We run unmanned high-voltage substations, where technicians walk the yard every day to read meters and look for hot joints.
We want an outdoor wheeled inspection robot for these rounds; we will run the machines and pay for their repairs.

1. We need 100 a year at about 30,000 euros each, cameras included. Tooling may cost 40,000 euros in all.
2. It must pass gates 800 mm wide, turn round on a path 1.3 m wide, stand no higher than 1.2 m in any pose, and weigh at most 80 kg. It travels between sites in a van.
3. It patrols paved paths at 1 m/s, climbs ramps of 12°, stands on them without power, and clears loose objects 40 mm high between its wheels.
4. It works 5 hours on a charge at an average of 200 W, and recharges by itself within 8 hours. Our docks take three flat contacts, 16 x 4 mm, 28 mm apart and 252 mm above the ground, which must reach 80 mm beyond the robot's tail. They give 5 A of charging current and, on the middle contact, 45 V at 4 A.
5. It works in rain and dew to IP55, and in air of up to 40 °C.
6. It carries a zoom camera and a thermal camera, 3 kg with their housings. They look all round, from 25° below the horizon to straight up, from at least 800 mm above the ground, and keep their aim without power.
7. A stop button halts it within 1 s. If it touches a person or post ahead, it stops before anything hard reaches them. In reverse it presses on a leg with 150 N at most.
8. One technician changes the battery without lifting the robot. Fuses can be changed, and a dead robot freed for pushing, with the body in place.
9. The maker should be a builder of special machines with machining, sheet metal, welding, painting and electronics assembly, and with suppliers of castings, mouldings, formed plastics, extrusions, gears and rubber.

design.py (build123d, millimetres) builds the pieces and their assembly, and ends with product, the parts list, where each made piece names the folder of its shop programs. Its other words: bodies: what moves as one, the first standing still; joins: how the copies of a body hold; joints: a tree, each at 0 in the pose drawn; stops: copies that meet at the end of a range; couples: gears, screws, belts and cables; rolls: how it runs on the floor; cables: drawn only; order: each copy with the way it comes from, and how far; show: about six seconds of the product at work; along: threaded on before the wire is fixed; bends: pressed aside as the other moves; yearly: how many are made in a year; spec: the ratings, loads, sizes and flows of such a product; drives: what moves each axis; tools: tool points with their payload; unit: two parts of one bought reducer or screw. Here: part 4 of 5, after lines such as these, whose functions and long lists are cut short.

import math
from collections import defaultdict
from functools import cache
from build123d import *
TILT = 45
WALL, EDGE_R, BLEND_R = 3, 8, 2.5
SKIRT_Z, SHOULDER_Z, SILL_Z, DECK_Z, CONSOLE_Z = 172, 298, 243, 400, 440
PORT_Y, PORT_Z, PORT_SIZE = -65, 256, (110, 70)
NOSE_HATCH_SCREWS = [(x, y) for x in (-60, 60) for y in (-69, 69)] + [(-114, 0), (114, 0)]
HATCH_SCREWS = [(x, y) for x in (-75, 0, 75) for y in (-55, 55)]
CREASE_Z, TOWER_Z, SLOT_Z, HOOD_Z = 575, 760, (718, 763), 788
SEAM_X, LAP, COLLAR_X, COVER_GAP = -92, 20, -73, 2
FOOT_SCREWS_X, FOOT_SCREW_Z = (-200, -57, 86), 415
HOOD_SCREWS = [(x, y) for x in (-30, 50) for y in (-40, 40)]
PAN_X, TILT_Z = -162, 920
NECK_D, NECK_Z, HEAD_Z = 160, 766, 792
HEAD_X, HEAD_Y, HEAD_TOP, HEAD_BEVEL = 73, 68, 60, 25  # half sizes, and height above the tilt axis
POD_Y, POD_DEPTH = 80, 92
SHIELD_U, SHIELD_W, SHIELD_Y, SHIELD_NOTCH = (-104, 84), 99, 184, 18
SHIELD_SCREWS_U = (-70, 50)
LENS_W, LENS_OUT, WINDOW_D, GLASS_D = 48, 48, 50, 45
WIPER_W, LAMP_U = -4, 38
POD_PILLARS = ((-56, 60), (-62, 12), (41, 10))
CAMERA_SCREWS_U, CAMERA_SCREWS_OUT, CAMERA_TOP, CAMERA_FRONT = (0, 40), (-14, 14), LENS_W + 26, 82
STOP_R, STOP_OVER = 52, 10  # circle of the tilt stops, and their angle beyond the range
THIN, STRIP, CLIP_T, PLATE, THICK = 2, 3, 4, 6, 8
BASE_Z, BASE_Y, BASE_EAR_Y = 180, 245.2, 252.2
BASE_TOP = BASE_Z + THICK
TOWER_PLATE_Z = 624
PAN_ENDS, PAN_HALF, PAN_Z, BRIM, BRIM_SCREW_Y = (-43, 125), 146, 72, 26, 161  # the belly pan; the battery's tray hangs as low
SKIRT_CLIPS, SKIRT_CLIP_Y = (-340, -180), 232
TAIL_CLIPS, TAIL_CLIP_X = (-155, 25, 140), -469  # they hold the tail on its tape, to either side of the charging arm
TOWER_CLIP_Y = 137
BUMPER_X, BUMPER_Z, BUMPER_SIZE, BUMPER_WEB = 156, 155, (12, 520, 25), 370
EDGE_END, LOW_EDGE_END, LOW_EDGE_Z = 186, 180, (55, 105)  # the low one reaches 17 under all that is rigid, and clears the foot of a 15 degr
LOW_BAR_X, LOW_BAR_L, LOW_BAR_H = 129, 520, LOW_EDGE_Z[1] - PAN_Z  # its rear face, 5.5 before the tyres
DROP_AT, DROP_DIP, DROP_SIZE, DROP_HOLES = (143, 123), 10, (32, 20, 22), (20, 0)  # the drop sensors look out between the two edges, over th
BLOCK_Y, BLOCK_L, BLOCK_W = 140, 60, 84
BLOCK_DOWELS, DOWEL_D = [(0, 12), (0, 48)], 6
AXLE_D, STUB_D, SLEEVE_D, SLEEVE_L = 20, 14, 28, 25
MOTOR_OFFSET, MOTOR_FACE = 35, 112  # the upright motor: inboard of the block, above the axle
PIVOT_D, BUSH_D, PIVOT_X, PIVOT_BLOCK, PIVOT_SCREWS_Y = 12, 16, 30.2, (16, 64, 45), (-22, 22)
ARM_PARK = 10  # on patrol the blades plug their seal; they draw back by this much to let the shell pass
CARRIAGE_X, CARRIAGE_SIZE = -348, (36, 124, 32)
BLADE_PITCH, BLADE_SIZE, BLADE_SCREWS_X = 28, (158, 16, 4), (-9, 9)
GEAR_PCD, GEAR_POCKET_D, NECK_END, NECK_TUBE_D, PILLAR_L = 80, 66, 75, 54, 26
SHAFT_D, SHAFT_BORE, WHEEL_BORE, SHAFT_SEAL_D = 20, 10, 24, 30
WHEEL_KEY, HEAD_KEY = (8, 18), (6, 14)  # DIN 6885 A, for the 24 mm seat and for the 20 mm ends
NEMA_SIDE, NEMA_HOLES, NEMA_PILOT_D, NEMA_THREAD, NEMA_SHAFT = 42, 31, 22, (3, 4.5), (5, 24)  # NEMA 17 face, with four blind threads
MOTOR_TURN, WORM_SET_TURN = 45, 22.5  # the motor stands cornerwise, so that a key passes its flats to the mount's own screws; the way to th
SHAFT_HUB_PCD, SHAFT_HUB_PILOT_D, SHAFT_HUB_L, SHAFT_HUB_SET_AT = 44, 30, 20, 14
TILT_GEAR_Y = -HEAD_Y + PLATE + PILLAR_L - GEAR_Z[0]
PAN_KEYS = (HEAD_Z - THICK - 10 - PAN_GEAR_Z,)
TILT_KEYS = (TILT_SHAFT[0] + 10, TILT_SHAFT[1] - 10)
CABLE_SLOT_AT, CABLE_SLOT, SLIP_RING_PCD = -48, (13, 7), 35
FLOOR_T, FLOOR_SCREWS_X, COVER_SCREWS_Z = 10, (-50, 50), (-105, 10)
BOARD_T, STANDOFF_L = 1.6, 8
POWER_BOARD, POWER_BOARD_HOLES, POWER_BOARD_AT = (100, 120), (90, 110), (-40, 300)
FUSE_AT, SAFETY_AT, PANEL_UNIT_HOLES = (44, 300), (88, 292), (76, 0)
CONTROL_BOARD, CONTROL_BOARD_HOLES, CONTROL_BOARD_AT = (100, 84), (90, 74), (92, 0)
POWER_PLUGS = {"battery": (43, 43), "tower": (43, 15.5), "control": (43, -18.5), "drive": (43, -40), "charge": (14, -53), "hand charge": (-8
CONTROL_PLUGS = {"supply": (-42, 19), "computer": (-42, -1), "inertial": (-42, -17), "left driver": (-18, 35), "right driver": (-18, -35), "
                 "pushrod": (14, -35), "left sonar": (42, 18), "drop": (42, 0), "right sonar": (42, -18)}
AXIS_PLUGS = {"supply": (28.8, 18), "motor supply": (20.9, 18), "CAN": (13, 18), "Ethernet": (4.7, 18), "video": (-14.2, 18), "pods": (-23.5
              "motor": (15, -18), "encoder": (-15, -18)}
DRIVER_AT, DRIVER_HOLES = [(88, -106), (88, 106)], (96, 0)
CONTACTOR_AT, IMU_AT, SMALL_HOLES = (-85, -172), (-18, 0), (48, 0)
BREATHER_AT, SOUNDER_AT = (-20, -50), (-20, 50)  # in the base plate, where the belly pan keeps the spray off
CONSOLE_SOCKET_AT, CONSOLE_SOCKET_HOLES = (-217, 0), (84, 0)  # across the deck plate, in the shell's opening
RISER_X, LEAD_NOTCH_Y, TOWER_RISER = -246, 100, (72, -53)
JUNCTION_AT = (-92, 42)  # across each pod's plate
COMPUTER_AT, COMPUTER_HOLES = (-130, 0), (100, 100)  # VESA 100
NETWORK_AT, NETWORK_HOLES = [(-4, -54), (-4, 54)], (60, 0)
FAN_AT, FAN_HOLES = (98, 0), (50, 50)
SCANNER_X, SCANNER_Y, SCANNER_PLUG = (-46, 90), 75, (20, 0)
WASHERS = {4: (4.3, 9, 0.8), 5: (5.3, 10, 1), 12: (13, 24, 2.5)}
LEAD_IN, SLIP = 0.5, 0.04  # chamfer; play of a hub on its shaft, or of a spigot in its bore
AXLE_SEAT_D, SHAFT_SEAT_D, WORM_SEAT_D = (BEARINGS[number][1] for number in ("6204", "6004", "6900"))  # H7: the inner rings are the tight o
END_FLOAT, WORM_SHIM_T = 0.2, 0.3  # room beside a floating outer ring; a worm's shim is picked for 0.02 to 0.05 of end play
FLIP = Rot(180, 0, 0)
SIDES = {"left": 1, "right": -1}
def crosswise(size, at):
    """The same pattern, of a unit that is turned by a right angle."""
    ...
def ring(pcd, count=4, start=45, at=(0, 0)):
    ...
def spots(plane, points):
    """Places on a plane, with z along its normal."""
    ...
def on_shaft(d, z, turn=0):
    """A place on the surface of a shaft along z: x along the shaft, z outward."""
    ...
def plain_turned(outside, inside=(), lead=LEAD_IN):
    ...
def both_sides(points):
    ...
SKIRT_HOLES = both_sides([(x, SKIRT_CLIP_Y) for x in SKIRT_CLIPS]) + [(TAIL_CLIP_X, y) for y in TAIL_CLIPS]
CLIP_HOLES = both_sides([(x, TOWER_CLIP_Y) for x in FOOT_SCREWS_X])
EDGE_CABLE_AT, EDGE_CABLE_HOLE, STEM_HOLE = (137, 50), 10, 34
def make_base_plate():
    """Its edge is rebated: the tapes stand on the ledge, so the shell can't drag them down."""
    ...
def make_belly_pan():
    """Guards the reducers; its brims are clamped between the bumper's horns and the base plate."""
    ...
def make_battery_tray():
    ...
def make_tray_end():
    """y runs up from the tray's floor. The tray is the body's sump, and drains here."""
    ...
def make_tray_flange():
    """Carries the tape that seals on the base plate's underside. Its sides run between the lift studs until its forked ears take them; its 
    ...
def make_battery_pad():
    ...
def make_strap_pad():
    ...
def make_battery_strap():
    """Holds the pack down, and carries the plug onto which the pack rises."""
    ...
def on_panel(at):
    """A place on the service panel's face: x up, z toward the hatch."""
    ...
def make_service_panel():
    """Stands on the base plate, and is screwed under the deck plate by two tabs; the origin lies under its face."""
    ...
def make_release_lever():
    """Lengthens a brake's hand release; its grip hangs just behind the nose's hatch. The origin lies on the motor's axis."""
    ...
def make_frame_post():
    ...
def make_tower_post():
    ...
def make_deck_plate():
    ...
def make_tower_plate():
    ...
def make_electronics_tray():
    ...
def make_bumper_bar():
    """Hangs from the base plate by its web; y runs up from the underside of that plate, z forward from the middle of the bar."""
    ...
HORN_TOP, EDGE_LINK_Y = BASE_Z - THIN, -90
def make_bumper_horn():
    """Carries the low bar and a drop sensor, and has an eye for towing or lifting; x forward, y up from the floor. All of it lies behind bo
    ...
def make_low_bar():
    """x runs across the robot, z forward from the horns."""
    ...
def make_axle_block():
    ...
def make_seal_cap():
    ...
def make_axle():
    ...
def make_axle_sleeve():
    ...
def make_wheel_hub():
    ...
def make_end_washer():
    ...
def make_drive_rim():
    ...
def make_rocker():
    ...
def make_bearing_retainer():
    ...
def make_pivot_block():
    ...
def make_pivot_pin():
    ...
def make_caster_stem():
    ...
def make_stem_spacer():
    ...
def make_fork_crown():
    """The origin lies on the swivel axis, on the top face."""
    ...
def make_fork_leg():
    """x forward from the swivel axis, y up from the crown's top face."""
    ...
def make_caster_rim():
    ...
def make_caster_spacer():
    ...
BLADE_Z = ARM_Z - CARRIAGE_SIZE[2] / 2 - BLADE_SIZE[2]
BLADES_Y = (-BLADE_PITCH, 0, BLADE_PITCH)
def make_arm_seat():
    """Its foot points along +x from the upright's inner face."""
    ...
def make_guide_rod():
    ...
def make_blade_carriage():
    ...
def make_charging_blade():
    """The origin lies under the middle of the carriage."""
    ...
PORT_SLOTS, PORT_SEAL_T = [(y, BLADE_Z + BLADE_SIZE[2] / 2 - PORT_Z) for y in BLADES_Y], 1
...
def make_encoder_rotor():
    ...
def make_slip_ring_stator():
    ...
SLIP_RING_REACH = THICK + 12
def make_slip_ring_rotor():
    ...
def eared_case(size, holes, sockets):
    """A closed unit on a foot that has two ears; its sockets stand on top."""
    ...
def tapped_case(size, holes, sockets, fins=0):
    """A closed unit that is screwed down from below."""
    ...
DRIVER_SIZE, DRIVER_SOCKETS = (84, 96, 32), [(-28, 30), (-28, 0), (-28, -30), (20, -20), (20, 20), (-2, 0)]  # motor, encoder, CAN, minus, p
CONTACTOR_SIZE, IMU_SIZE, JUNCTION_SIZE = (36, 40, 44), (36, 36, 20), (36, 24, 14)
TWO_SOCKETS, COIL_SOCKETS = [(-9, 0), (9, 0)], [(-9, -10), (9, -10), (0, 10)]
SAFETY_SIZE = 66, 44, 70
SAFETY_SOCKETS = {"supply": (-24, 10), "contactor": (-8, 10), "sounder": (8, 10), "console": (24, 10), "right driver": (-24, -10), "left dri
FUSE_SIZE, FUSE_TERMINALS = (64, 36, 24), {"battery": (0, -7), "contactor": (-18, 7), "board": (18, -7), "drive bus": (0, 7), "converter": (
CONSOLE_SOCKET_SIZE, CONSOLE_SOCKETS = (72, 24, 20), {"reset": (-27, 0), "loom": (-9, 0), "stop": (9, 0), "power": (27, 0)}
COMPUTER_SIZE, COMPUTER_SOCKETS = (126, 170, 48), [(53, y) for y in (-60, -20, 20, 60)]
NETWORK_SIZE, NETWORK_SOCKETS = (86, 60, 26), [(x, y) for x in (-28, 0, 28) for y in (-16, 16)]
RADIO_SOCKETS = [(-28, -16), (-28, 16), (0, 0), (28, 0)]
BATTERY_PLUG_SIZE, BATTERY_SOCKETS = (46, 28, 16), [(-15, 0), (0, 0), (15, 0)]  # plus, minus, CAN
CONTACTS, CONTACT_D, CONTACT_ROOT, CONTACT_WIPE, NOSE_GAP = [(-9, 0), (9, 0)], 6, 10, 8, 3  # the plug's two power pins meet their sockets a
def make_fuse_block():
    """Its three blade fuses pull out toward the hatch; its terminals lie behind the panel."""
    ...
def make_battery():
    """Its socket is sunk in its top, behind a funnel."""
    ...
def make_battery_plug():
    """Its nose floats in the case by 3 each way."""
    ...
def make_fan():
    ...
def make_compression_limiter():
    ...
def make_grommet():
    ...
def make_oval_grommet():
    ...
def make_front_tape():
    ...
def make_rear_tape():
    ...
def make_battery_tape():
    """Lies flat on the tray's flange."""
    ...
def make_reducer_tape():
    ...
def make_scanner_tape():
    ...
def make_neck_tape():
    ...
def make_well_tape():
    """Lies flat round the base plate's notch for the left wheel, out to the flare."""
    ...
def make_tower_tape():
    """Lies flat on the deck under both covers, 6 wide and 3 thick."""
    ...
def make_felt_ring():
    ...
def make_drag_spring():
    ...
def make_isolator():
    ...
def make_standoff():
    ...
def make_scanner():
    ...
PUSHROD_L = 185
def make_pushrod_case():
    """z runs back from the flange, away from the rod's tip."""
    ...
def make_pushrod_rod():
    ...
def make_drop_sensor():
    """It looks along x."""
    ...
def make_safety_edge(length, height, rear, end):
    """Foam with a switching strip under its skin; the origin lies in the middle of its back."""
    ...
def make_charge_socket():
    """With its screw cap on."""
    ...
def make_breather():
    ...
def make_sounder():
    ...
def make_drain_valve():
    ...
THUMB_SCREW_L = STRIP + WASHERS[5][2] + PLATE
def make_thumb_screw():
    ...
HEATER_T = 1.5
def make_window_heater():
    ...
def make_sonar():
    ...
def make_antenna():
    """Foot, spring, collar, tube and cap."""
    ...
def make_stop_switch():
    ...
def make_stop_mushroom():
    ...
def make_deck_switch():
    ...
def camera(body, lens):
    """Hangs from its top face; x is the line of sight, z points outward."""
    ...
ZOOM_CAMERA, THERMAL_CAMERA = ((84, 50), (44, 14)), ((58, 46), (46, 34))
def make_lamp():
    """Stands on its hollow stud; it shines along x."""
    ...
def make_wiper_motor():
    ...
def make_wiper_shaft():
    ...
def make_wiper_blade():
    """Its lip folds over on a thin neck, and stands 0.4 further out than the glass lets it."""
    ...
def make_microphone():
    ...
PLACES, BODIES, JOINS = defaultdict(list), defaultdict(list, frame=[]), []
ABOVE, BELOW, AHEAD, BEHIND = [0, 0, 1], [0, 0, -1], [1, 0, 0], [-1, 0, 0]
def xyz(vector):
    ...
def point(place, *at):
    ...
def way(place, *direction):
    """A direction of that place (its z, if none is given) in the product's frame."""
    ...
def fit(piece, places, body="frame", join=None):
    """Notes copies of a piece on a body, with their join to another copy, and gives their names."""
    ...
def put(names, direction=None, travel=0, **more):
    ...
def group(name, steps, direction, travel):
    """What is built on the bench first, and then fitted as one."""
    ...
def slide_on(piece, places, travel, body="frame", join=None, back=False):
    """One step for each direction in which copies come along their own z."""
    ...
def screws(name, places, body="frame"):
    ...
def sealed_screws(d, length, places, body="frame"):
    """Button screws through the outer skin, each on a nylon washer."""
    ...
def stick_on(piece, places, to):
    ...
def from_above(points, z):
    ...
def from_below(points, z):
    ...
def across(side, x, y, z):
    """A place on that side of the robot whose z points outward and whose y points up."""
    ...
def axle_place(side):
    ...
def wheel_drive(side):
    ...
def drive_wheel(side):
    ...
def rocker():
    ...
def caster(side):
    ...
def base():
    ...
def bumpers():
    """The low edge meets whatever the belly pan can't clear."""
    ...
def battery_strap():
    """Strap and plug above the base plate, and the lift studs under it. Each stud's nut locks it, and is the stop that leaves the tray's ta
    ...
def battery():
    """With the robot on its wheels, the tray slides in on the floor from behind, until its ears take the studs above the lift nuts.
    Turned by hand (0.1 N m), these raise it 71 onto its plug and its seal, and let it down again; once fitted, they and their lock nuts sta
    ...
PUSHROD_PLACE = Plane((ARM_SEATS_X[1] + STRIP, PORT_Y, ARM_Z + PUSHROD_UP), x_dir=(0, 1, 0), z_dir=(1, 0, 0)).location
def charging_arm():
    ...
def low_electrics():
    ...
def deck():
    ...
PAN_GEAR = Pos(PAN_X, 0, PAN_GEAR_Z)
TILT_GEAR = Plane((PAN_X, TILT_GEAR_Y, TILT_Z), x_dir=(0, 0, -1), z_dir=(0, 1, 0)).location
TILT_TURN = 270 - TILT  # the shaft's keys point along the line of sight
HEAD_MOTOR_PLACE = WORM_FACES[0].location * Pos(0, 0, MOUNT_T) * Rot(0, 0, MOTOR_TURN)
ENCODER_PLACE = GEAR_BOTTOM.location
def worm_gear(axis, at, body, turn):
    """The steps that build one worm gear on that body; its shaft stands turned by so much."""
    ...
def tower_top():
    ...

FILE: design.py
def on_either_side(x, y, z):
    return [Pos(x, side * y, z) * Rot(0, 0, 90 - 90 * side) for side in (1, -1)]


def hatch_frame(name, place, skin):
    return slide_on(name, [place * Pos(0, 0, -WALL)], 12, join=(skin[0], "glue"), back=True)


def shell():
    """The leads of its switches and antennas are held up through its deck opening as it comes down, and are plugged there."""
    skin = fit("Shell", Location())
    glued = skin[0], "glue"
    behind = lambda places, wall=WALL: [p * Pos(0, 0, -wall) * FLIP for p in places]
    port = Plane(TAIL_FACET.intersect(Axis((0, PORT_Y, PORT_Z), (1, 0, 0))), x_dir=(0, -1, 0), z_dir=TAIL_FACET.z_dir).location
    clips = [place for x in SKIRT_CLIPS for place in on_either_side(x, SKIRT_CLIP_Y, BASE_TOP)]
    tail_clips = fit("Tail clip", [Pos(TAIL_CLIP_X, y, BASE_TOP) * Rot(0, 0, 90) for y in TAIL_CLIPS], join=glued)
    wells = fit("Wheel well", on_either_side(0, 0, 0), join=glued)
    steps = [put(skin), put(fit("Skirt clip", clips, join=glued) + tail_clips, BELOW, 60), put(wells[:1], [0, -1, 0], 70), put(wells[1:], [0, 1, 0], 70),
             *hatch_frame("Nose hatch frame", HATCH_PLACES[0], skin), *slide_on("Console plate", behind([STOP_PLACE]), 45, join=glued),
             *slide_on("Port seal", [port], 5, join=glued), *slide_on("Port plate", [port * Pos(0, 0, PORT_SEAL_T)], 5, join=("Port seal-1", "glue")),
             *slide_on("Antenna", ANTENNA_PLACES, 18), *slide_on("Power switch", KNOB_PLACES[:1], 34), *slide_on("Reset switch", KNOB_PLACES[1:], 34),
             *slide_on("Panel nut M16", behind(ANTENNA_PLACES + KNOB_PLACES), 30), *slide_on("Sonar", SONAR_PLACES, 26), *slide_on("Charge socket", [CHARGE_SOCKET_PLACE], 26),
             put(fit("Stop switch", STOP_PLACE) + fit("Stop mushroom", STOP_PLACE), ABOVE, 50), *slide_on("Panel nut M22", behind([STOP_PLACE], WALL + STRIP) + behind([*SONAR_PLACES, CHARGE_SOCKET_PLACE]), 46)]
    feet = [(x, TOWER_CLIP_Y - WALL / 2 + (x > SEAM_X) * WALL / tower_wall(0).z_dir.Y) for x in FOOT_SCREWS_X]
    drawn_back = {copy: [ARM_PARK, 0, 0] for copy in BODIES["charging arm"]}
    return [{"group": "shell", "steps": steps}, put(["@shell"], ABOVE, 630, aside=drawn_back), *screws("Button screw M4x12", from_below(SKIRT_HOLES, BASE_Z)), *sealed_screws(4, 8, NOSE_SCREW_PLACES),
            put(fit("Tower clip", [place for x, y in feet for place in on_either_side(x, y, DECK_Z)]), ABOVE, 10),
            *screws("Button screw M5x12", from_above(CLIP_HOLES, DECK_Z + CLIP_T)), stick_on("Tower tape", Pos(0, 0, DECK_Z), skin[0])]


def tower_covers():
    rear, front = fit("Rear tower cover", Location()), fit("Front tower cover", Location())
    strips = fit("Seam strip", on_either_side(SEAM_X, 0, CREASE_Z), join=(rear[0], "glue"))
    return [*group("rear cover", [put(rear), put(strips, AHEAD, 25)], ABOVE, 400), *group("front cover", [put(front), *hatch_frame("Hatch frame", HATCH_PLACES[1], front)], ABOVE, 400),
            *sealed_screws(4, 8, [foot_screw_place(x, side) for x in FOOT_SCREWS_X for side in (1, -1)]),
            *sealed_screws(4, 12, seam_places(1, WALL) + seam_places(-1, WALL)),
            *slide_on("Scanner hood", [Location()], 72), *screws("Button screw M4x10", from_above(HOOD_SCREWS, HOOD_Z))]


def hatch(name, place, holes):
    """Gasket, stop washers and lid; gives the steps, and the seat of the lid."""
    frame, glued = place * Pos(0, 0, -WALL), (f"{name} frame-1", "glue")
    seat = frame * Pos(0, 0, WASHERS[5][2])
    return [*slide_on(f"{name} gasket", [frame], 8, join=glued), *slide_on("Washer M5", spots(Plane(frame), holes), 8, join=glued), *slide_on(name, [seat], 8)], Plane(seat)


def hatches():
    """The nose's hatch opens by hand, on fuses, brake levers, power board, control board and safety controller; the tower's on the fan and on the plugs of radio, switch and computer.

    Contactor, pushrod and blades are reached through the battery's opening; a hex key draws the blades back if the pushrod is dead."""
    (nose, nose_seat), (tower, tower_seat) = hatch("Nose hatch", HATCH_PLACES[0], NOSE_HATCH_SCREWS), hatch("Hatch", HATCH_PLACES[1], HATCH_SCREWS)
    return [*nose, *slide_on("Thumb screw", spots(nose_seat.offset(STRIP), NOSE_HATCH_SCREWS), THUMB_SCREW_L + 3), *tower, *sealed_screws(5, 10, spots(tower_seat.offset(THIN), HATCH_SCREWS))]


HEAD_PLACE = Pos(PAN_X, 0, TILT_Z)
SIGHT = HEAD_PLACE * Rot(0, -TILT, 0)  # x along the line of sight


def head():
    floor_at, hub_at = Pos(PAN_X, 0, HEAD_Z), Pos(PAN_X, 0, HEAD_Z - THICK) * FLIP
    plates = {side: HEAD_PLACE * Rot(90, 0, 0) * Pos(0, 0, FLOOR_Y if side == "right" else -HEAD_Y) for side in SIDES}
    right, left = [0, -1, 0], [0, 1, 0]
    plate = fit("Right head plate", plates["right"], "pan")
    outside = plates["right"] * Pos(0, 0, PLATE)
    cheek = [put(plate), *slide_on("Shaft seal", [outside * Pos(0, 0, -5)], 8, "pan", (plate[0], "press")), *screws("Cap screw M4x6", spots(Plane(outside), TILT_STOPS), "pan")]
    slot = TILT_GEAR * Rot(0, 0, TILT_TURN) * on_shaft(SHAFT_D, CABLE_SLOT_AT)
    steps = [*worm_gear("tilt", TILT_GEAR, "pan", TILT_TURN), *slide_on("Oval grommet", [slot], 5, "tilt", ("Tilt shaft-1", "press")), *group("right cheek", cheek, right, 45),
             *screws("Countersunk screw M5x40", spots(Plane(outside), ring(GEAR_PCD)), "pan"), put(fit("Left head plate", plates["left"], "pan"), left, 42)]
    floor_screws = [across(side, PAN_X + x, HEAD_Y, HEAD_Z + FLOOR_T / 2) for side in SIDES for x in FLOOR_SCREWS_X]
    return [*slide_on("Key 6x14", [PAN_GEAR * on_shaft(SHAFT_D, PAN_KEYS[0])], 8, "pan"), put(fit("Shaft hub", hub_at, "pan"), ABOVE, 32),
            *screws("Set screw M5x6", [hub_at * on_shaft(SHAFT_D - SLIP + 12, SHAFT_HUB_SET_AT, 180)], "pan"),
            *slide_on("Turntable", [floor_at], 30, "pan"), *slide_on("Head floor", [floor_at], 5, "pan"),
            *screws("Cap screw M4x25", [floor_at * p for p in from_above(ring(SHAFT_HUB_PCD), FLOOR_T)], "pan"),
            *group("tilt gear", steps, ABOVE, 20), *screws("Button screw M4x16", floor_screws, "pan"),
            *slide_on("Head cover", [HEAD_PLACE], 195, "pan"), *screws("Button screw M3x8", [HEAD_PLACE * p for p in COVER_SCREWS], "pan")]


def pod_place(side, place):
    """A place of the right pod, carried over to that side."""
    plane = Plane(SIGHT * Rot(90, 0, 0) * Pos(0, 0, POD_Y) * place)
    flip = lambda v: (v.X, -SIDES[side] * v.Y, v.Z)
    return Plane(flip(plane.origin), x_dir=flip(plane.x_dir), z_dir=flip(plane.z_dir)).location


def upright(place, x_dir=(0, 1, 0)):
    """The same place, with its x turned as nearly that way as it can lie."""
    normal = Plane(place).z_dir
    return Plane(place.position, x_dir=Vector(x_dir) - normal * Vector(x_dir).dot(normal), z_dir=normal).location


HEATER_PLACE = WINDOW_PLACE * Pos(0, 0, -BEZEL_DEPTH - HEATER_T)  # on the bezel's inner end
WIPER_PIVOT = pod_place("right", upright(WIPER_PLACE))


def pod(side):
    on = lambda *at: pod_place(side, Pos(*at))
    under = lambda points: [pod_place(side, p) for p in from_below(points, -PLATE)]
    flat = lambda out, w=0: SIGHT * Rot(90, 0, 0) * Pos(0, w, -SIDES[side] * out)  # for pieces that are alike on both faces
    out, up = way(on(0, 0, 0)), way(SIGHT)
    plate = fit("Pod plate", flat(POD_Y - PLATE * (side == "left")), "tilt")
    bracket = on(CAMERA_U, LENS_W, 0) * Rot(0, 0, 180 * (side == "left"))
    inner = [put(plate), *slide_on("Shaft hub", [on(0, 0, 0)], 8, "tilt"), *screws("Button screw M4x12", under(ring(SHAFT_HUB_PCD)), "tilt"),
             *slide_on("Pod pillar", [on(*at, 0) for at in POD_PILLARS], 5, "tilt"), *screws("Button screw M4x16", under(POD_PILLARS), "tilt"),
             *screws("Cap screw M4x6", under([(-STOP_R, 0)]), "tilt"),  # the tilt stop; on the left it only plugs the hole
             *slide_on("Pod junction", [on(*JUNCTION_AT, 0) * Rot(0, 0, 90)], 5, "tilt"), *screws("Button screw M4x8", [on(*at, 3) for at in crosswise(SMALL_HOLES, JUNCTION_AT)], "tilt"),
             *slide_on("Camera bracket", [bracket], 5, "tilt"), *screws("Button screw M4x8", [on(*at, STRIP) for at in BRACKET_SCREWS], "tilt"),
             put(fit("Zoom camera" if side == "right" else "Thermal camera", flat(POD_Y + LENS_OUT, LENS_W), "tilt"), way(SIGHT, 1, 0, 0), 120),
             *screws("Button screw M3x8", [pod_place(side, Plane((u, CAMERA_TOP + STRIP, LENS_OUT + d), z_dir=(0, 1, 0)).location) for u in CAMERA_SCREWS_U for d in CAMERA_SCREWS_OUT], "tilt"),
             put(fit("Pod gasket", flat(POD_Y + GASKET_T * (side == "left")), "tilt", (plate[0], "glue")), out, 95)]
    cover = fit(f"{side.title()} pod cover", on(0, 0, 0), "tilt")
    window, lamp, port = (pod_place(side, p) for p in (WINDOW_PLACE, LAMP_PLACE, upright(WIPER_PLACE)))
    bezel = fit("Window bezel", window, "tilt", (cover[0], "glue"))
    outer = [put(cover), put(bezel, way(window), 10), *slide_on("Window heater", [pod_place(side, HEATER_PLACE)], 4, "tilt", (bezel[0], "glue"), back=True),
             *slide_on("Glass window" if side == "right" else "Germanium window", [window * Pos(0, 0, BEZEL_T - GLASS_T)], 6, "tilt", (bezel[0], "glue")),
             *slide_on("Lamp", [lamp], 12, "tilt"), *slide_on("Panel nut M10", [lamp * Pos(0, 0, -WALL) * FLIP], 8, "tilt")]
    if side == "right":
        parked = port * Rot(0, 0, WIPER_PARK)
        arm = fit("Wiper arm", parked * Pos(0, 0, WIPER_ARM_AT), "wiper")
        outer += [put(fit("Wiper motor", port, "tilt") + fit("Wiper shaft", parked, "wiper"), way(port, 0, 0, -1), 16), *slide_on("Panel nut M10", [port], 12, "tilt"),
                  *group("wiper", [put(arm), *slide_on("Wiper blade", [parked * Pos(0, 0, WIPER_ARM_AT)], 5, "wiper", (arm[0], "glue"), back=True)], way(port), 10),
                  *screws("Button screw M3x6", [parked * Pos(0, 0, WIPER_ARM_AT + WIPER_ARM_T)], "wiper")]
    else:
        outer += [*slide_on("Microphone", [port], 20, "tilt"), *slide_on("Panel nut M10", [port * Pos(0, 0, -WALL) * FLIP], 15, "tilt")]
    return [*slide_on("Key 6x14", [TILT_GEAR * Rot(0, 0, TILT_TURN) * on_shaft(SHAFT_D, TILT_KEYS[side == "left"])], 8, "tilt"),
            *group(f"{side} pod", inner, out, 32), *screws("Set screw M5x6", [on(0, 0, 0) * on_shaft(SHAFT_D - SLIP + 12, SHAFT_HUB_SET_AT, 180)], "tilt"),
            *group(f"{side} pod cover", outer, out, 95), *sealed_screws(4, 12, [on(*at, POD_DEPTH) for at in POD_PILLARS], "tilt")]


def sun_shield():
    at = SIGHT * Pos(0, 0, SHIELD_W)
    return [*slide_on("Sun shield", [at], 15, "tilt"),
            *screws("Button screw M3x8", [at * p for p in from_above(both_sides([(u, POD_Y - PLATE / 2) for u in SHIELD_SCREWS_U]), THIN)], "tilt")]


ORDER = [*base(), *wheel_drive("left"), *wheel_drive("right"), *rocker(), *caster("left"), *caster("right"), *bumpers(), *battery_strap(),
         *charging_arm(), *low_electrics(), *deck(), *tower_top(), *shell(), *tower_covers(), *head(), *pod("left"), *pod("right"), *sun_shield(),
         *battery(), *hatches(), *drive_wheel("left"), *drive_wheel("right")]


# ================================================================ cables
BEND = 3.3  # radius, in diameters
RED, DARK, GREY, ORANGE, BLUE = "red rubber", "black rubber", "grey rubber", "orange rubber", "blue rubber"


def stretch(d, corners, body="frame"):
    """Points and directions along a row of corners on one body, each corner rounded."""
    corners = [Vector(corner) for corner in corners]
    ways = [(b - a).normalized() for a, b in zip(corners, corners[1:])]
    marks = [(corners[0], ways[0])]
    for corner, a, b in zip(corners[1:], ways, ways[1:]):
        reach = BEND * d * math.tan(math.radians(a.get_angle(b)) / 2)
        marks += [(corner - a * reach, a), (corner + b * reach, b)]
    return [[body, xyz(at), xyz(heading)] for at, heading in [*marks, (corners[-1], ways[-1])]]


def cable(d, finish, *corners, body="frame"):
    return {"d": d, "finish": finish, "through": stretch(d, corners, body)}


def upright_to(plug, z):
    """The first corners of a lead that leaves its plug upright, as far as z."""
    return [plug, (*xyz(plug)[:2], z)]


def out_and(plug, x, z):
    """The first corners of a lead that leaves its plug along the robot as far as x, and turns up or down to z."""
    return [plug, (x, plug.Y, plug.Z), (x, plug.Y, z)]


def run(z, *via):
    """Corners at one height, from their (x, y)."""
    return [(x, y, z) for x, y in via]


def down_to(plug, z, *via):
    """The last corners of a lead that runs level at z, and comes upright to its plug."""
    return [*run(z, *via), *reversed(upright_to(plug, z))]


def over(start, z, end, *via):
    """Corners of a lead that leaves its plug upright, runs level at z by way of some (x, y), and comes upright to its end."""
    return [*upright_to(start, z), *down_to(end, z, *via)]


def level_into(start, end, *via):
    """Corners of a lead that leaves its plug upright, and comes level to its end."""
    return [*upright_to(start, end.Z), *run(end.Z, *via), end]


def rising(low, riser, high, end, *via):
    """The last corners of a lead that runs level to a place (x, y) where it passes the deck, and level again above it."""
    return [(*riser, low), *down_to(end, high, riser, *via)]


def terminal(unit, socket_at, top, aside=0):
    """The top of a socket on that copy."""
    name, _, number = unit.rpartition("-")
    return (PLACES[name][int(number) - 1] * Pos(socket_at[0] + aside, socket_at[1], top + 6)).position


PLUG_Z = STANDOFF_L + BOARD_T + 2


def power_plug(name, aside=0):
    x, y = POWER_PLUGS[name]
    return (on_panel(POWER_BOARD_AT) * Pos(*((x + aside, y) if name == "charge" else (x, y + aside)), PLUG_Z)).position


def control_plug(name):
    return Vector(CONTROL_BOARD_AT) + Vector(*CONTROL_PLUGS[name], BASE_TOP + PLUG_Z)


def axis_plug(gear, name, rise=0):
    return point(gear * BOARD_FACE.location, *AXIS_PLUGS[name], PLUG_Z + rise)


def driver_socket(side, k, aside=0):
    x, y = DRIVER_SOCKETS[k]
    return terminal(f"Servo driver-{1 + (side == 'left')}", (x, SIDES[side] * y), DRIVER_SIZE[2], aside)


def pole(k, aside=0):
    return terminal("Battery plug-1", BATTERY_SOCKETS[k], BATTERY_PLUG_SIZE[2], aside)


def contactor(k, aside=0):
    return terminal("Contactor-1", COIL_SOCKETS[k], CONTACTOR_SIZE[2], aside)


def power_cables():
    """The heavy leads stay behind the service panel, outside the right motor and under the hatch's sill."""
    fuse = {name: (on_panel(FUSE_AT) * Pos(*at, -6)).position for name, at in FUSE_TERMINALS.items()}
    to_board = lambda name, aside, z: out_and(power_plug(name, aside), 70, z)[::-1]
    dip = lambda plug, x: [*upright_to(plug, 243), (x, plug.Y, 243), (x, plug.Y, 209)]
    link = lambda k, x: dip(driver_socket("right", k, 3.5), x) + dip(driver_socket("left", k, 3.5), x)[::-1]
    return [cable(5, RED, *level_into(pole(0), fuse["battery"], (-100, fuse["battery"].Y))),
            cable(5, RED, *level_into(contactor(1), fuse["contactor"], (-42, -150), (-42, -56), (14, fuse["contactor"].Y))),
            cable(5, RED, *level_into(contactor(0, -3.5), fuse["drive bus"], (10, fuse["drive bus"].Y))),
            cable(3, RED, *out_and(fuse["board"], 8, 380), (8, -81, 380), *to_board("battery", -2, 380)),
            cable(3, RED, *out_and(fuse["converter"], 18, 376), (18, -6, 376), *to_board("drive", -6, 376)),
            cable(3, DARK, *upright_to(pole(1, 4), 372), (-20, -85, 372), *to_board("battery", 2, 372)),
            cable(5, RED, *over(contactor(0, 3.5), 258, driver_socket("right", 4, -3.5), (-50, -160), (70, -160))),
            cable(5, DARK, *upright_to(pole(1, -3), 312), (-100, -110, 312), *down_to(driver_socket("right", 3, -3.5), 268, (-50, -148), (76, -148))),
            cable(5, RED, *link(4, 152)), cable(5, DARK, *link(3, 146)),
            cable(4, GREY, *out_and((CHARGE_SOCKET_PLACE * Pos(0, 0, -22)).position, 124, 384), *out_and(power_plug("hand charge"), 92, 384)[::-1]),
            cable(5, GREY, *out_and(power_plug("control"), 76, 243), *down_to(control_plug("supply"), 243))]


def stop_cables():
    """The leads of the shell's switches rise through the deck plate's notches, and are plugged in on top of it."""
    safety = lambda name: terminal("Safety controller-1", SAFETY_SOCKETS[name], SAFETY_SIZE[2])
    console = lambda name, aside=0: terminal("Console socket-1", CONSOLE_SOCKETS[name], CONSOLE_SOCKET_SIZE[2], aside)
    lead = lambda name, x, z, end, *via: [*out_and(safety(name), x, z), *down_to(end, z, *via)]
    switch = lambda place, depth, low, *onward: [*upright_to(point(place, 0, 0, -depth), low), *rising(low, *onward)]
    edge_x, link_x = BUMPER_X + BUMPER_SIZE[0] / 2, LOW_BAR_X + THICK + 7
    return [cable(3, GREY, *out_and(safety("supply"), 127, 240), *run(240, (96, 50), (96, -40)), (80, -60, 256), power_plug("safety")),
            cable(3, GREY, *out_and(safety("contactor"), 133, 234), *run(234, (100, 26), (-30, 26), (-48, -20)), *down_to(contactor(2), 250, (-52, -110))),
            cable(3, GREY, *lead("sounder", 139, 229, (*SOUNDER_AT, BASE_Z + 30), (104, 26), (10, 26))),
            cable(3, GREY, *lead("left driver", 133, 240, driver_socket("left", 5))),
            cable(3, GREY, *lead("right driver", 127, 248, driver_socket("right", 5), (116, 60), (116, -50))),
            cable(3, GREY, *lead("edges", 145, 256, (*EDGE_CABLE_AT, BUMPER_Z), (145, 70)), (EDGE_CABLE_AT[0], 0, BUMPER_Z), (edge_x, 0, BUMPER_Z)),
            cable(3, GREY, *((x, EDGE_LINK_Y, z) for x, z in ((edge_x, BUMPER_Z), (link_x, BUMPER_Z), (link_x, LOW_EDGE_Z[1])))),
            cable(4, GREY, *out_and(safety("console"), 130, 376), (-30, 78, 376), (-120, 60, 343), *rising(343, (RISER_X, -5), 446, console("loom", 3.5))),
            cable(3, GREY, *out_and(power_plug("key"), 64, 229), *run(229, (64, -19), (-20, -19)), (-60, -26, 349), *rising(349, (RISER_X, -13), 446, console("loom", -3.5))),
            cable(4, GREY, *switch(STOP_PLACE, 46, 376, (RISER_X, LEAD_NOTCH_Y), 456, console("stop"))),
            cable(4, GREY, *switch(KNOB_PLACES[0], 30, 356, (RISER_X, LEAD_NOTCH_Y - 8), 440, console("power"), (-232, 58))),
            cable(4, GREY, *switch(KNOB_PLACES[1], 30, 356, (RISER_X, -LEAD_NOTCH_Y), 440, console("reset"), (-232, -58)))]


def side_cables(side):
    s, motor, sonar = SIDES[side], axle_place(side) * MOTOR_PLACE, SONAR_PLACES[side == "right"]
    power, encoder = (Vector(0, s * (BLOCK_Y - MOTOR_OFFSET + 40), motor.position.Z + z) for z in MOTOR_SOCKETS)
    mast, radio = ANTENNA_PLACES[side == "right"], terminal("Radio-1", RADIO_SOCKETS[side == "left"], NETWORK_SIZE[2])
    notch, corner = (RISER_X, s * (LEAD_NOTCH_Y + 8)), (-450, s * 140)
    return [cable(6, ORANGE, *level_into(driver_socket(side, 0), power, (36, s * 166), (0, s * 166))),
            cable(5, GREY, *over(driver_socket(side, 1), 243, (0, s * 178, encoder.Z), (36, s * 152)), encoder),
            cable(4, GREY, *over(control_plug(f"{side} driver"), 240, driver_socket(side, 2))),
            cable(3, GREY, *out_and((sonar * Pos(0, 0, -22)).position, 133, 224), *down_to(control_plug(f"{side} sonar"), 224)),
            cable(4, DARK, *upright_to(radio, 516), *run(516, (-190, s * 100), notch), *run(368, notch, (-300, s * 140), corner), *down_to(point(mast, 0, 0, -14), 262, corner))]

def control_cables():
    pushrod, (left, right) = point(PUSHROD_PLACE, 0, 0, PUSHROD_L + 6), PLACES["Drop sensor"]
    lead = lambda eye, x: point(eye, x, math.copysign(DROP_SIZE[1] / 2, way(eye, 0, 1, 0)[2]), DROP_SIZE[2] / 2)
    grommet = (EDGE_CABLE_AT[0], -EDGE_CABLE_AT[1])
    return [cable(3, GREY, *over(control_plug("inertial"), 226, terminal("Inertial unit-1", (0, 0), IMU_SIZE[2]))),
            cable(3, GREY, *upright_to(control_plug("battery"), 222), *run(222, (70, 9), (10, 6)), *down_to(pole(2), 330, (10, 6), (-130, 85))),
            cable(3, DARK, *over(control_plug("fan"), 216, (84, -28, 375)), (54, -22, 375), (54, -22, 405), (FAN_AT[0] - 30, -22, 405)),
            cable(4, DARK, *upright_to(control_plug("pushrod"), 214), *run(214, (86, -25), (16, -25)), (16, -25, 272), (-75, PORT_Y, pushrod[2]), pushrod),
            cable(3, GREY, *upright_to(control_plug("drop"), 218), *run(218, (126, -25), grommet), *down_to(lead(right, -8), 165, grommet)),
            cable(3, GREY, *over(lead(right, -2), 172, lead(left, -2)))]


def charging_cables():
    """Each blade's lead hangs in a bight that follows the arm's stroke."""
    blade_x, blade_z = CARRIAGE_X + CARRIAGE_SIZE[0] / 2, BLADE_Z + BLADE_SIZE[2] / 2
    leads = []
    for k, (y, finish) in enumerate(zip(BLADES_Y, (RED, BLUE, DARK))):
        plug, lane, high, z = power_plug("charge", 4 * (k - 1)), 23 - 6 * k, 368 - 4 * k, blade_z - 4 * k
        fixed = stretch(3, [*out_and(plug, 80 - 4 * k, high), (-280, lane, high), *run(z, (-280, lane), (-215, lane))])
        moving = stretch(3, [(-185 - 10 * k, PORT_Y + y, blade_z), (blade_x, PORT_Y + y, blade_z)], "charging arm")
        leads.append({"d": 3, "finish": finish, "through": fixed + moving})
    return leads


def tower_cables():
    computer = lambda k: terminal("Computer-1", COMPUTER_SOCKETS[k], COMPUTER_SIZE[2])
    switch = lambda k: terminal("Ethernet switch-1", NETWORK_SOCKETS[k], NETWORK_SIZE[2])
    riser = lambda aside, high, end, *via: [*out_and(power_plug("tower", aside), TOWER_RISER[0], high), *down_to(end, high, *via)]
    ring_end = lambda aside: (PAN_X + aside, 0, TOWER_PLATE_Z - 30)
    return [cable(4, GREY, *riser(-9, 500, computer(3))),
            cable(4, GREY, *riser(9, 478, switch(0), (0, -50))),
            cable(4, GREY, *riser(3, 572, ring_end(-4), (-130, -40))),
            cable(4, GREY, *riser(-3, 540, axis_plug(PAN_GEAR, "motor supply", 18)), axis_plug(PAN_GEAR, "motor supply")),
            cable(4, GREY, *upright_to(control_plug("computer"), 220), (58, -41, 220), *rising(374, (TOWER_RISER[0], -41), 492, computer(2))),
            cable(5, BLUE, *over(computer(1), 490, switch(1))),
            cable(5, BLUE, *over(switch(5), 470, terminal("Radio-1", RADIO_SOCKETS[3], NETWORK_SIZE[2]))),
            cable(6, BLUE, *over(switch(3), 560, (*SCANNER_PLUG, TOWER_PLATE_Z + THICK - 12))),
            cable(4, BLUE, *over(switch(2), 560, ring_end(4)))]


def gear_cables(gear, body):
    motor, encoder = gear * HEAD_MOTOR_PLACE, gear * ENCODER_PLACE
    corner, socket_at = point(motor * Rot(0, 0, -MOTOR_TURN), 102, 14, HEAD_MOTOR_SOCKET[1]), lambda out: point(motor, NEMA_SIDE / 2 + out, *HEAD_MOTOR_SOCKET)
    return [cable(4, ORANGE, axis_plug(gear, "motor"), axis_plug(gear, "motor", 15), corner, socket_at(14), socket_at(6), body=body),
            cable(3, GREY, axis_plug(gear, "encoder"), axis_plug(gear, "encoder", 12), point(encoder, 0, -61.6, 3.5), point(encoder, 0, -28, 3.5), body=body)]


def camera_back(side):
    body, lens = ZOOM_CAMERA if side == "right" else THERMAL_CAMERA
    return CAMERA_FRONT - lens[1] - body[0] - 6


def in_pod(side, *at):
    return pod_place(side, Pos(*at)).position


def from_junction(side, k, aside, out):
    """The first two corners of a lead that leaves a socket of that pod's junction."""
    return [in_pod(side, JUNCTION_AT[0], JUNCTION_AT[1] + TWO_SOCKETS[k][0] + aside, z) for z in (JUNCTION_SIZE[2] + 6, out)]


def camera_cables():
    """From the tilt board round the shaft in an open loop, through its slot and bore to the right pod's junction; from there through the whole bore to the left one."""
    lane, turn = TILT_GEAR_Y + CABLE_SLOT_AT, axis_plug(TILT_GEAR, "video", 14)
    fixed = stretch(3.5, [axis_plug(TILT_GEAR, "video"), turn, (turn[0], lane, turn[2]), (turn[0] + 12, lane, turn[2] - 4)], "pan")
    loop = [["tilt", point(SIGHT, -12, lane, -18), way(SIGHT, 0.8, 0, -0.6)], ["tilt", point(SIGHT, 12, lane, -24), way(SIGHT, 1, 0, 0)], ["tilt", point(SIGHT, 25.6, lane, -12), way(SIGHT)]]
    onward = stretch(3.5, [point(SIGHT, 13.6, lane, 0), point(SIGHT, 1.6, lane, 0), in_pod("right", 1.6, 0, 42), *reversed(from_junction("right", 0, 4, 42))], "tilt")
    return [{"d": 3.5, "finish": BLUE, "through": fixed + loop + onward},
            cable(3, GREY, *from_junction("right", 0, -1, 33), in_pod("right", -2, 0, 33), in_pod("left", -2, 0, 33), *reversed(from_junction("left", 0, 0, 33)), body="tilt")]


def pod_cables(side):
    """From the junction to the camera, to the lamp, to the window's heater, and to the wiper or the microphone."""
    at = lambda *p: in_pod(side, *p)
    apart = at(1.5, 1.5, 1.2) - at(0, 0, 0)
    cores = lambda corners, *finishes: [cable(1.6, finish, *(Vector(c) + apart * (k - (len(finishes) - 1) / 2) for c in corners), body="tilt") for k, finish in enumerate(finishes)]
    lamp, port = pod_place(side, LAMP_PLACE), pod_place(side, WIPER_PLACE * Pos(0, 0, -46 if side == "right" else -16))
    to_lamp = [*from_junction(side, 1, 1, 57), at(-44, 44, 57), at(-34, WIPER_W - 6, 57), point(lamp, 0, 0, -20), point(lamp, 0, 0, -9)]
    to_port = [*from_junction(side, 1, 4, 66), at(-44, 44, 66), at(-30, WIPER_W + 4, 66), at(20, WIPER_W + 4, LENS_OUT + 4), port.position]
    to_heater = [*from_junction(side, 0, -5.5, 62), at(-40, 30, 79), at(74, LENS_W, 79), pod_place(side, upright(HEATER_PLACE) * Pos(0, WINDOW_D / 2 - 2)).position]
    return [cable(3, GREY, *from_junction(side, 1, -3, LENS_OUT), at(camera_back(side), LENS_W, LENS_OUT), body="tilt"),
            *cores(to_lamp, RED, DARK), *cores(to_heater, RED, DARK), *cores(to_port, RED, BLUE, DARK)]


# A loom that feeds several plugs of an axis board is drawn to the middle one
CABLES = [*power_cables(), *stop_cables(), *side_cables("left"), *side_cables("right"), *control_cables(), *charging_cables(), *tower_cables(),
          *gear_cables(PAN_GEAR, "frame"), *gear_cables(TILT_GEAR, "pan"), *camera_cables(), *pod_cables("left"), *pod_cables("right"),
          cable(5, BLUE, *over((PAN_X, 0, TOWER_PLATE_Z + SLIP_RING_REACH), 845, axis_plug(TILT_GEAR, "CAN", 17)), axis_plug(TILT_GEAR, "CAN"), body="pan")]


def copies(name, piece):
    return [place * piece for place in PLACES[name]]


if __name__ == "__main__":
    assembly = Compound(children=[
        *copies("Base plate", make_base_plate()),  # Base plate
        *copies("Front tape", make_front_tape()),  # Front tape
        *copies("Rear tape", make_rear_tape()),  # Rear tape
        *copies("Battery tape", make_battery_tape()),  # Battery tape
        *copies("Reducer tape", make_reducer_tape()),  # Reducer tape
        *copies("Well tape", make_well_tape()),  # Well tape
        *copies("Felt ring", make_felt_ring()),  # Felt ring
        *copies("Breather", make_breather()),  # Breather
        *copies("Sounder", make_sounder()),  # Sounder
        *copies("Nose clip", make_nose_clip()),  # Nose clip
        *copies("Axle block", make_axle_block()),  # Axle block
        *copies("Axle", make_axle()),  # Axle
        *copies("Seal cap", make_seal_cap()),  # Seal cap
        *copies("Axle bearing outer", make_bearing_ring("6204", inner=False)),  # Axle bearing outer
        *copies("Axle bearing inner", make_bearing_ring("6204", inner=True)),  # Axle bearing inner
        *copies("Reducer case", make_reducer_case()),  # Reducer case
        *copies("Reducer output", make_reducer_output()),  # Reducer output
        *copies("Reducer input", make_reducer_input()),  # Reducer input
        *copies("Axle sleeve", make_axle_sleeve()),  # Axle sleeve
        *copies("Key 5x25", make_key(5, 25)),  # Key 5x25
        *copies("Axle seal", make_lip_seal(SLEEVE_D, 40, 7)),  # Axle seal
        *copies("Dowel", plain_turned([(DOWEL_D, 0, 16)], lead=0.6)),  # Dowel
        *copies("Key 6x20", make_key(6, 20)),  # Key 6x20
        *copies("Wheel hub", make_wheel_hub()),  # Wheel hub
        *copies("End washer", make_end_washer()),  # End washer
        *copies("Drive motor stator", make_drive_stator()),  # Drive motor stator
        *copies("Drive motor rotor", make_drive_rotor()),  # Drive motor rotor
        *copies("Rocker", make_rocker()),  # Rocker
        *copies("Pivot bush", plain_turned([(BUSH_D + 0.04, -15, 0), (22, 0, 2)], [(PIVOT_D, -15, 2)], 0.3)),  # Pivot bush
        *copies("Swivel bearing outer", make_bearing_ring("6003", inner=False)),  # Swivel bearing outer
        *copies("Swivel bearing inner", make_bearing_ring("6003", inner=True)),  # Swivel bearing inner
        *copies("Stem spacer", make_stem_spacer()),  # Stem spacer
        *copies("Bearing retainer", make_bearing_retainer()),  # Bearing retainer
        *copies("Pivot pin", make_pivot_pin()),  # Pivot pin
        *copies("Pivot block", make_pivot_block()),  # Pivot block
        *copies("Buffer", plain_turned([(20, -5, 0)], lead=0)),  # Buffer
        *copies("Fork crown", make_fork_crown()),  # Fork crown
        *copies("Caster rim", make_caster_rim()),  # Caster rim
        *copies("Fork leg", make_fork_leg()),  # Fork leg
        *copies("Caster bearing outer", make_bearing_ring("6000", inner=False)),  # Caster bearing outer
        *copies("Caster bearing inner", make_bearing_ring("6000", inner=True)),  # Caster bearing inner
        *copies("Caster spacer", make_caster_spacer()),  # Caster spacer
        *copies("Caster tyre", make_caster_tyre()),  # Caster tyre
        *copies("Caster stem", make_caster_stem()),  # Caster stem
        *copies("Lock nut M10", make_nut(10, 16, 8.4, 3)),  # Lock nut M10
        *copies("Washer M12", make_ring(*WASHERS[12])),  # Washer M12
        *copies("Lock nut M12", make_nut(12, 18, 10.8, 3.6)),  # Lock nut M12
        *copies("Belly pan", make_belly_pan()),  # Belly pan
        *copies("Bumper bar", make_bumper_bar()),  # Bumper bar
        *copies("Safety edge", make_safety_edge(*BUMPER_SIZE[1:], BUMPER_X + BUMPER_SIZE[0] / 2, EDGE_END)),  # Safety edge
        *copies("Bumper horn", make_bumper_horn()),  # Bumper horn
        *copies("Low bar", make_low_bar()),  # Low bar
        *copies("Low safety edge", make_safety_edge(LOW_BAR_L, LOW_EDGE_Z[1] - LOW_EDGE_Z[0], LOW_BAR_X + THICK, LOW_EDGE_END)),  # Low safety edge
        *copies("Drop sensor", make_drop_sensor()),  # Drop sensor
        *copies("Battery tray", make_battery_tray()),  # Battery tray
        *copies("Tray end", make_tray_end()),  # Tray end
        *copies("Tray flange", make_tray_flange()),  # Tray flange
        *copies("Drain valve", make_drain_valve()),  # Drain valve
        *copies("Lift stud", plain_turned([(8, PAN_Z - BASE_TOP, 0)])),  # Lift stud
        *copies("Lift nut", make_lift_nut()),  # Lift nut
        *copies("Thin nut M8", make_nut(8, 13, THIN_NUT_H)),  # Thin nut M8
        *copies("Strap pad", make_strap_pad()),  # Strap pad
        *copies("Battery pad", make_battery_pad()),  # Battery pad
        *copies("Battery", make_battery()),  # Battery
        *copies("Battery strap", make_battery_strap()),  # Battery strap
        *copies("Battery plug", make_battery_plug()),  # Battery plug
        *copies("Battery contact", plain_turned([(CONTACT_D, -CONTACT_ROOT, NOSE_GAP + CONTACT_WIPE)])),  # Battery contact
        *copies("Service panel", make_service_panel()),  # Service panel
        *copies("Clinch nut M3", make_clinch_nut(3)),  # Clinch nut M3
        *copies("Clinch nut M4", make_clinch_nut(4)),  # Clinch nut M4
        *copies("Release lever", make_release_lever()),  # Release lever
        *copies("Blade carriage", make_blade_carriage()),  # Blade carriage
        *copies("Charging blade", make_charging_blade()),  # Charging blade
        *copies("Arm seat", make_arm_seat()),  # Arm seat
        *copies("Pushrod case", make_pushrod_case()),  # Pushrod case
        *copies("Pushrod rod", make_pushrod_rod()),  # Pushrod rod
        *copies("Guide rod", make_guide_rod()),  # Guide rod
        *copies("Compression limiter", make_compression_limiter()),  # Compression limiter
        *copies("Grommet", make_grommet()),  # Grommet
        *copies("Servo driver", eared_case(DRIVER_SIZE, DRIVER_HOLES, DRIVER_SOCKETS)),  # Servo driver
        *copies("Contactor", eared_case(CONTACTOR_SIZE, SMALL_HOLES, COIL_SOCKETS)),  # Contactor
        *copies("Main fuse", make_fuse_block()),  # Main fuse
        *copies("Safety controller", eared_case(SAFETY_SIZE, PANEL_UNIT_HOLES, SAFETY_SOCKETS.values())),  # Safety controller
        *copies("Charge socket", make_charge_socket()),  # Charge socket
        *copies("Console socket", eared_case(CONSOLE_SOCKET_SIZE, CONSOLE_SOCKET_HOLES, CONSOLE_SOCKETS.values())),  # Console socket
        *copies("Pod junction", eared_case(JUNCTION_SIZE, SMALL_HOLES, TWO_SOCKETS)),  # Pod junction
        *copies("Inertial unit", eared_case(IMU_SIZE, SMALL_HOLES, [(0, 0)])),  # Inertial unit
        *copies("Standoff", make_standoff()),  # Standoff
        *copies("Power board", make_power_board()),  # Power board
        *copies("Control board", make_control_board()),  # Control board
        *copies("Electronics tray", make_electronics_tray()),  # Electronics tray
        *copies("Computer", tapped_case(COMPUTER_SIZE, COMPUTER_HOLES, COMPUTER_SOCKETS, 20)),  # Computer
        *copies("Ethernet switch", tapped_case(NETWORK_SIZE, NETWORK_HOLES, NETWORK_SOCKETS)),  # Ethernet switch
        *copies("Radio", tapped_case(NETWORK_SIZE, NETWORK_HOLES, RADIO_SOCKETS)),  # Radio
        *copies("Deck plate", make_deck_plate()),  # Deck plate
        *copies("Tower post", make_tower_post()),  # Tower post
        *copies("Fan", make_fan()),  # Fan
        *copies("Isolator", make_isolator()),  # Isolator
        *copies("Frame post", make_frame_post()),  # Frame post
        *copies("Tower plate", make_tower_plate()),  # Tower plate
        *copies("Worm housing", make_worm_housing()),  # Worm housing
        *copies("Bearing neck", make_bearing_neck()),  # Bearing neck
        *copies("Pan shaft", make_pan_shaft()),  # Pan shaft
        *copies("Worm", make_worm()),  # Worm
        *copies("Key 6x14", make_key(*HEAD_KEY)),  # Key 6x14
        *copies("Key 8x18", make_key(*WHEEL_KEY)),  # Key 8x18
        *copies("Worm wheel", make_worm_wheel()),  # Worm wheel
        *copies("Wheel spacer", make_wheel_spacer()),  # Wheel spacer
        *copies("Drag washer", make_drag_washer()),  # Drag washer
        *copies("Shaft bearing outer", make_bearing_ring("6004", inner=False)),  # Shaft bearing outer
        *copies("Shaft bearing inner", make_bearing_ring("6004", inner=True)),  # Shaft bearing inner
        *copies("Worm bearing outer", make_bearing_ring("6900", inner=False)),  # Worm bearing outer
        *copies("Worm bearing inner", make_bearing_ring("6900", inner=True)),  # Worm bearing inner
        *copies("Head motor stator", make_head_stator()),  # Head motor stator
        *copies("Head motor rotor", make_head_rotor()),  # Head motor rotor
        *copies("Encoder stator", make_encoder_stator()),  # Encoder stator
        *copies("Encoder rotor", make_encoder_rotor()),  # Encoder rotor
        *copies("Drag spring", make_drag_spring()),  # Drag spring
        *copies("Shaft seal", make_lip_seal(SHAFT_D, SHAFT_SEAL_D, 5)),  # Shaft seal
        *copies("Worm shim", make_ring(WORM_RELIEF_D, WORM_SEAT_D - 0.2, WORM_SHIM_T)),  # Worm shim
        *copies("Worm cap", make_worm_cap()),  # Worm cap
        *copies("Motor mount", make_motor_mount()),  # Motor mount
        *copies("Axis board", make_axis_board()),  # Axis board
        *copies("Gear pillar", make_gear_pillar()),  # Gear pillar
        *copies("Slip ring stator", make_slip_ring_stator()),  # Slip ring stator
        *copies("Slip ring rotor", make_slip_ring_rotor()),  # Slip ring rotor
        *copies("Laser scanner", make_scanner()),  # Laser scanner
        *copies("Scanner tape", make_scanner_tape()),  # Scanner tape
        *copies("Neck tape", make_neck_tape()),  # Neck tape
        *copies("Shell", make_shell()),  # Shell
        *copies("Wheel well", make_wheel_well()),  # Wheel well
        *copies("Skirt clip", make_skirt_clip()),  # Skirt clip
        *copies("Tail clip", make_tail_clip()),  # Tail clip
        *copies("Hatch frame", make_hatch_frame()),  # Hatch frame
        *copies("Console plate", make_console_plate()),  # Console plate
        *copies("Port seal", make_port_seal()),  # Port seal
        *copies("Port plate", make_port_plate()),  # Port plate
        *copies("Antenna", make_antenna()),  # Antenna
        *copies("Power switch", make_deck_switch()),  # Power switch
        *copies("Reset switch", make_deck_switch()),  # Reset switch
        *copies("Panel nut M16", make_nut(16, 19, 4)),  # Panel nut M16
        *copies("Sonar", make_sonar()),  # Sonar
        *copies("Stop switch", make_stop_switch()),  # Stop switch
        *copies("Stop mushroom", make_stop_mushroom()),  # Stop mushroom
        *copies("Panel nut M22", make_nut(22, 27, 6)),  # Panel nut M22
        *copies("Tower clip", make_tower_clip()),  # Tower clip
        *copies("Tower tape", make_tower_tape()),  # Tower tape
        *copies("Rear tower cover", make_rear_tower_cover()),  # Rear tower cover
        *copies("Front tower cover", make_front_tower_cover()),  # Front tower cover
        *copies("Seam strip", make_seam_strip()),  # Seam strip
        *copies("Sealing washer M4", make_ring(*WASHERS[4])),  # Sealing washer M4
        *copies("Scanner hood", make_scanner_hood()),  # Scanner hood
        *copies("Right head plate", make_right_head_plate()),  # Right head plate
        *copies("Tilt shaft", make_tilt_shaft()),  # Tilt shaft
        *copies("Oval grommet", make_oval_grommet()),  # Oval grommet
        *copies("Left head plate", make_left_head_plate()),  # Left head plate
        *copies("Shaft hub", make_shaft_hub()),  # Shaft hub
        *copies("Turntable", make_turntable()),  # Turntable
        *copies("Head floor", make_head_floor()),  # Head floor
        *copies("Head cover", make_head_cover()),  # Head cover
        *copies("Pod plate", make_pod_plate()),  # Pod plate
        *copies("Pod pillar", make_pod_pillar()),  # Pod pillar
        *copies("Camera bracket", make_camera_bracket()),  # Camera bracket
        *copies("Thermal camera", camera(*THERMAL_CAMERA)),  # Thermal camera
        *copies("Pod gasket", make_pod_gasket()),  # Pod gasket
        *copies("Left pod cover", make_left_pod_cover()),  # Left pod cover
        *copies("Window bezel", make_window_bezel()),  # Window bezel
        *copies("Window heater", make_window_heater()),  # Window heater
        *copies("Germanium window", plain_turned([(GLASS_D, 0, GLASS_T)], lead=0.2)),  # Germanium window
        *copies("Lamp", make_lamp()),  # Lamp
        *copies("Panel nut M10", make_nut(10, 13, 4)),  # Panel nut M10
        *copies("Microphone", make_microphone()),  # Microphone
        *copies("Zoom camera", camera(*ZOOM_CAMERA)),  # Zoom camera
        *copies("Right pod cover", make_right_pod_cover()),  # Right pod cover
        *copies("Glass window", plain_turned([(GLASS_D, 0, GLASS_T)], lead=0.2)),  # Glass window
        *copies("Wiper arm", make_wiper_arm()),  # Wiper arm
        *copies("Wiper motor", make_wiper_motor()),  # Wiper motor
        *copies("Wiper shaft", make_wiper_shaft()),  # Wiper shaft
        *copies("Wiper blade", make_wiper_blade()),  # Wiper blade
        *copies("Sun shield", make_sun_shield()),  # Sun shield
        *copies("Hatch gasket", make_hatch_gasket()),  # Hatch gasket
        *copies("Washer M5", make_ring(*WASHERS[5])),  # Washer M5
        *copies("Hatch", make_hatch()),  # Hatch
        *copies("Nose hatch frame", make_nose_hatch_frame()),  # Nose hatch frame
        *copies("Nose hatch gasket", make_nose_hatch_gasket()),  # Nose hatch gasket
        *copies("Nose hatch", make_nose_hatch()),  # Nose hatch
        *copies("Thumb screw", make_thumb_screw()),  # Thumb screw
        *copies("Sealing washer M5", make_ring(*WASHERS[5])),  # Sealing washer M5
        *copies("Drive rim", make_drive_rim()),  # Drive rim
        *copies("Drive tyre", make_drive_tyre()),  # Drive tyre
        *copies("Button screw M3x6", make_screw("button", 3, 6)),  # Button screw M3x6
        *copies("Button screw M3x8", make_screw("button", 3, 8)),  # Button screw M3x8
        *copies("Button screw M4x6", make_screw("button", 4, 6)),  # Button screw M4x6
        *copies("Button screw M4x8", make_screw("button", 4, 8)),  # Button screw M4x8
        *copies("Button screw M4x10", make_screw("button", 4, 10)),  # Button screw M4x10
        *copies("Button screw M4x12", make_screw("button", 4, 12)),  # Button screw M4x12
        *copies("Button screw M4x16", make_screw("button", 4, 16)),  # Button screw M4x16
        *copies("Button screw M5x10", make_screw("button", 5, 10)),  # Button screw M5x10
        *copies("Button screw M5x12", make_screw("button", 5, 12)),  # Button screw M5x12
        *copies("Button screw M6x16", make_screw("button", 6, 16)),  # Button screw M6x16
        *copies("Button screw M10x70", make_screw("button", 10, 70)),  # Button screw M10x70
        *copies("Cap screw M3x12", make_screw("cap", 3, 12)),  # Cap screw M3x12
        *copies("Cap screw M3x20", make_screw("cap", 3, 20)),  # Cap screw M3x20
        *copies("Cap screw M3x30", make_screw("cap", 3, 30)),  # Cap screw M3x30
        *copies("Cap screw M4x6", make_screw("cap", 4, 6)),  # Cap screw M4x6
        *copies("Cap screw M4x16", make_screw("cap", 4, 16)),  # Cap screw M4x16
        *copies("Cap screw M4x20", make_screw("cap", 4, 20)),  # Cap screw M4x20
        *copies("Cap screw M4x25", make_screw("cap", 4, 25)),  # Cap screw M4x25
        *copies("Cap screw M5x16", make_screw("cap", 5, 16)),  # Cap screw M5x16
        *copies("Cap screw M5x45", make_screw("cap", 5, 45)),  # Cap screw M5x45
        *copies("Cap screw M5x80", make_screw("cap", 5, 80)),  # Cap screw M5x80
        *copies("Cap screw M6x16", make_screw("cap", 6, 16)),  # Cap screw M6x16
        *copies("Cap screw M6x20", make_screw("cap", 6, 20)),  # Cap screw M6x20
        *copies("Cap screw M6x25", make_screw("cap", 6, 25)),  # Cap screw M6x25
        *copies("Cap screw M8x25", make_screw("cap", 8, 25)),  # Cap screw M8x25
        *copies("Countersunk screw M5x20", make_screw("countersunk", 5, 20)),  # Countersunk screw M5x20
        *copies("Countersunk screw M5x40", make_screw("countersunk", 5, 40)),  # Countersunk screw M5x40
        *copies("Countersunk screw M6x20", make_screw("countersunk", 6, 20)),  # Countersunk screw M6x20
        *copies("Countersunk screw M8x20", make_screw("countersunk", 8, 20)),  # Countersunk screw M8x20
        *copies("Set screw M3x3", make_screw("set", 3, 3)),  # Set screw M3x3
        *copies("Set screw M3x5", make_screw("set", 3, 5)),  # Set screw M3x5
        *copies("Set screw M5x6", make_screw("set", 5, 6)),  # Set screw M5x6
        *copies("Set screw M5x10", make_screw("set", 5, 10)),  # Set screw M5x10
    ])


# ================================================================ the product
ALU, ALU_SHEET, STEEL, SHAFT_STEEL, STAINLESS = "aluminium 6061-T6", "aluminium 5052-H32", "mild steel S235", "alloy steel 42CrMo4", "stainless steel 303"
WHITE, BLACK, BRIGHT, ZINC = "white paint", "black paint", "aluminium", "zinc steel"
MADE = {
    "Base plate": (ALU, BLACK), "Belly pan": (ALU_SHEET, BLACK), "Battery pad": ("rubber EPDM", "black rubber"), "Battery strap": (ALU_SHEET, BRIGHT),
    "Frame post": (ALU, BRIGHT), "Tower post": (ALU, BRIGHT), "Deck plate": (ALU, BRIGHT), "Tower plate": (ALU, BRIGHT), "Electronics tray": (ALU_SHEET, BRIGHT),
    "Wheel well": ("ABS", "black plastic"), "Bumper bar": (ALU, BLACK),
    "Axle block": (ALU, "black anodised aluminium"), "Seal cap": (ALU, "black anodised aluminium"), "Axle": (SHAFT_STEEL, "steel"), "Axle sleeve": (STAINLESS, "stainless steel"),
    "Wheel hub": ("steel C45", ZINC), "End washer": (STAINLESS, "stainless steel"), "Drive rim": (ALU, WHITE),
    "Rocker": (ALU, BRIGHT), "Bearing retainer": (STEEL, ZINC), "Pivot block": (ALU, BRIGHT), "Pivot pin": (STAINLESS, "stainless steel"),
    "Caster stem": ("structural steel S355", BLACK), "Stem spacer": (STAINLESS, "stainless steel"), "Fork crown": (STEEL, BLACK), "Fork leg": (STEEL, BLACK),
    "Caster rim": ("acetal (POM)", "white plastic"), "Caster spacer": (STAINLESS, "stainless steel"),
    "Arm seat": (ALU_SHEET, BRIGHT), "Guide rod": (STAINLESS, "stainless steel"), "Blade carriage": ("acetal (POM)", "black plastic"), "Charging blade": ("copper", "nickel"),
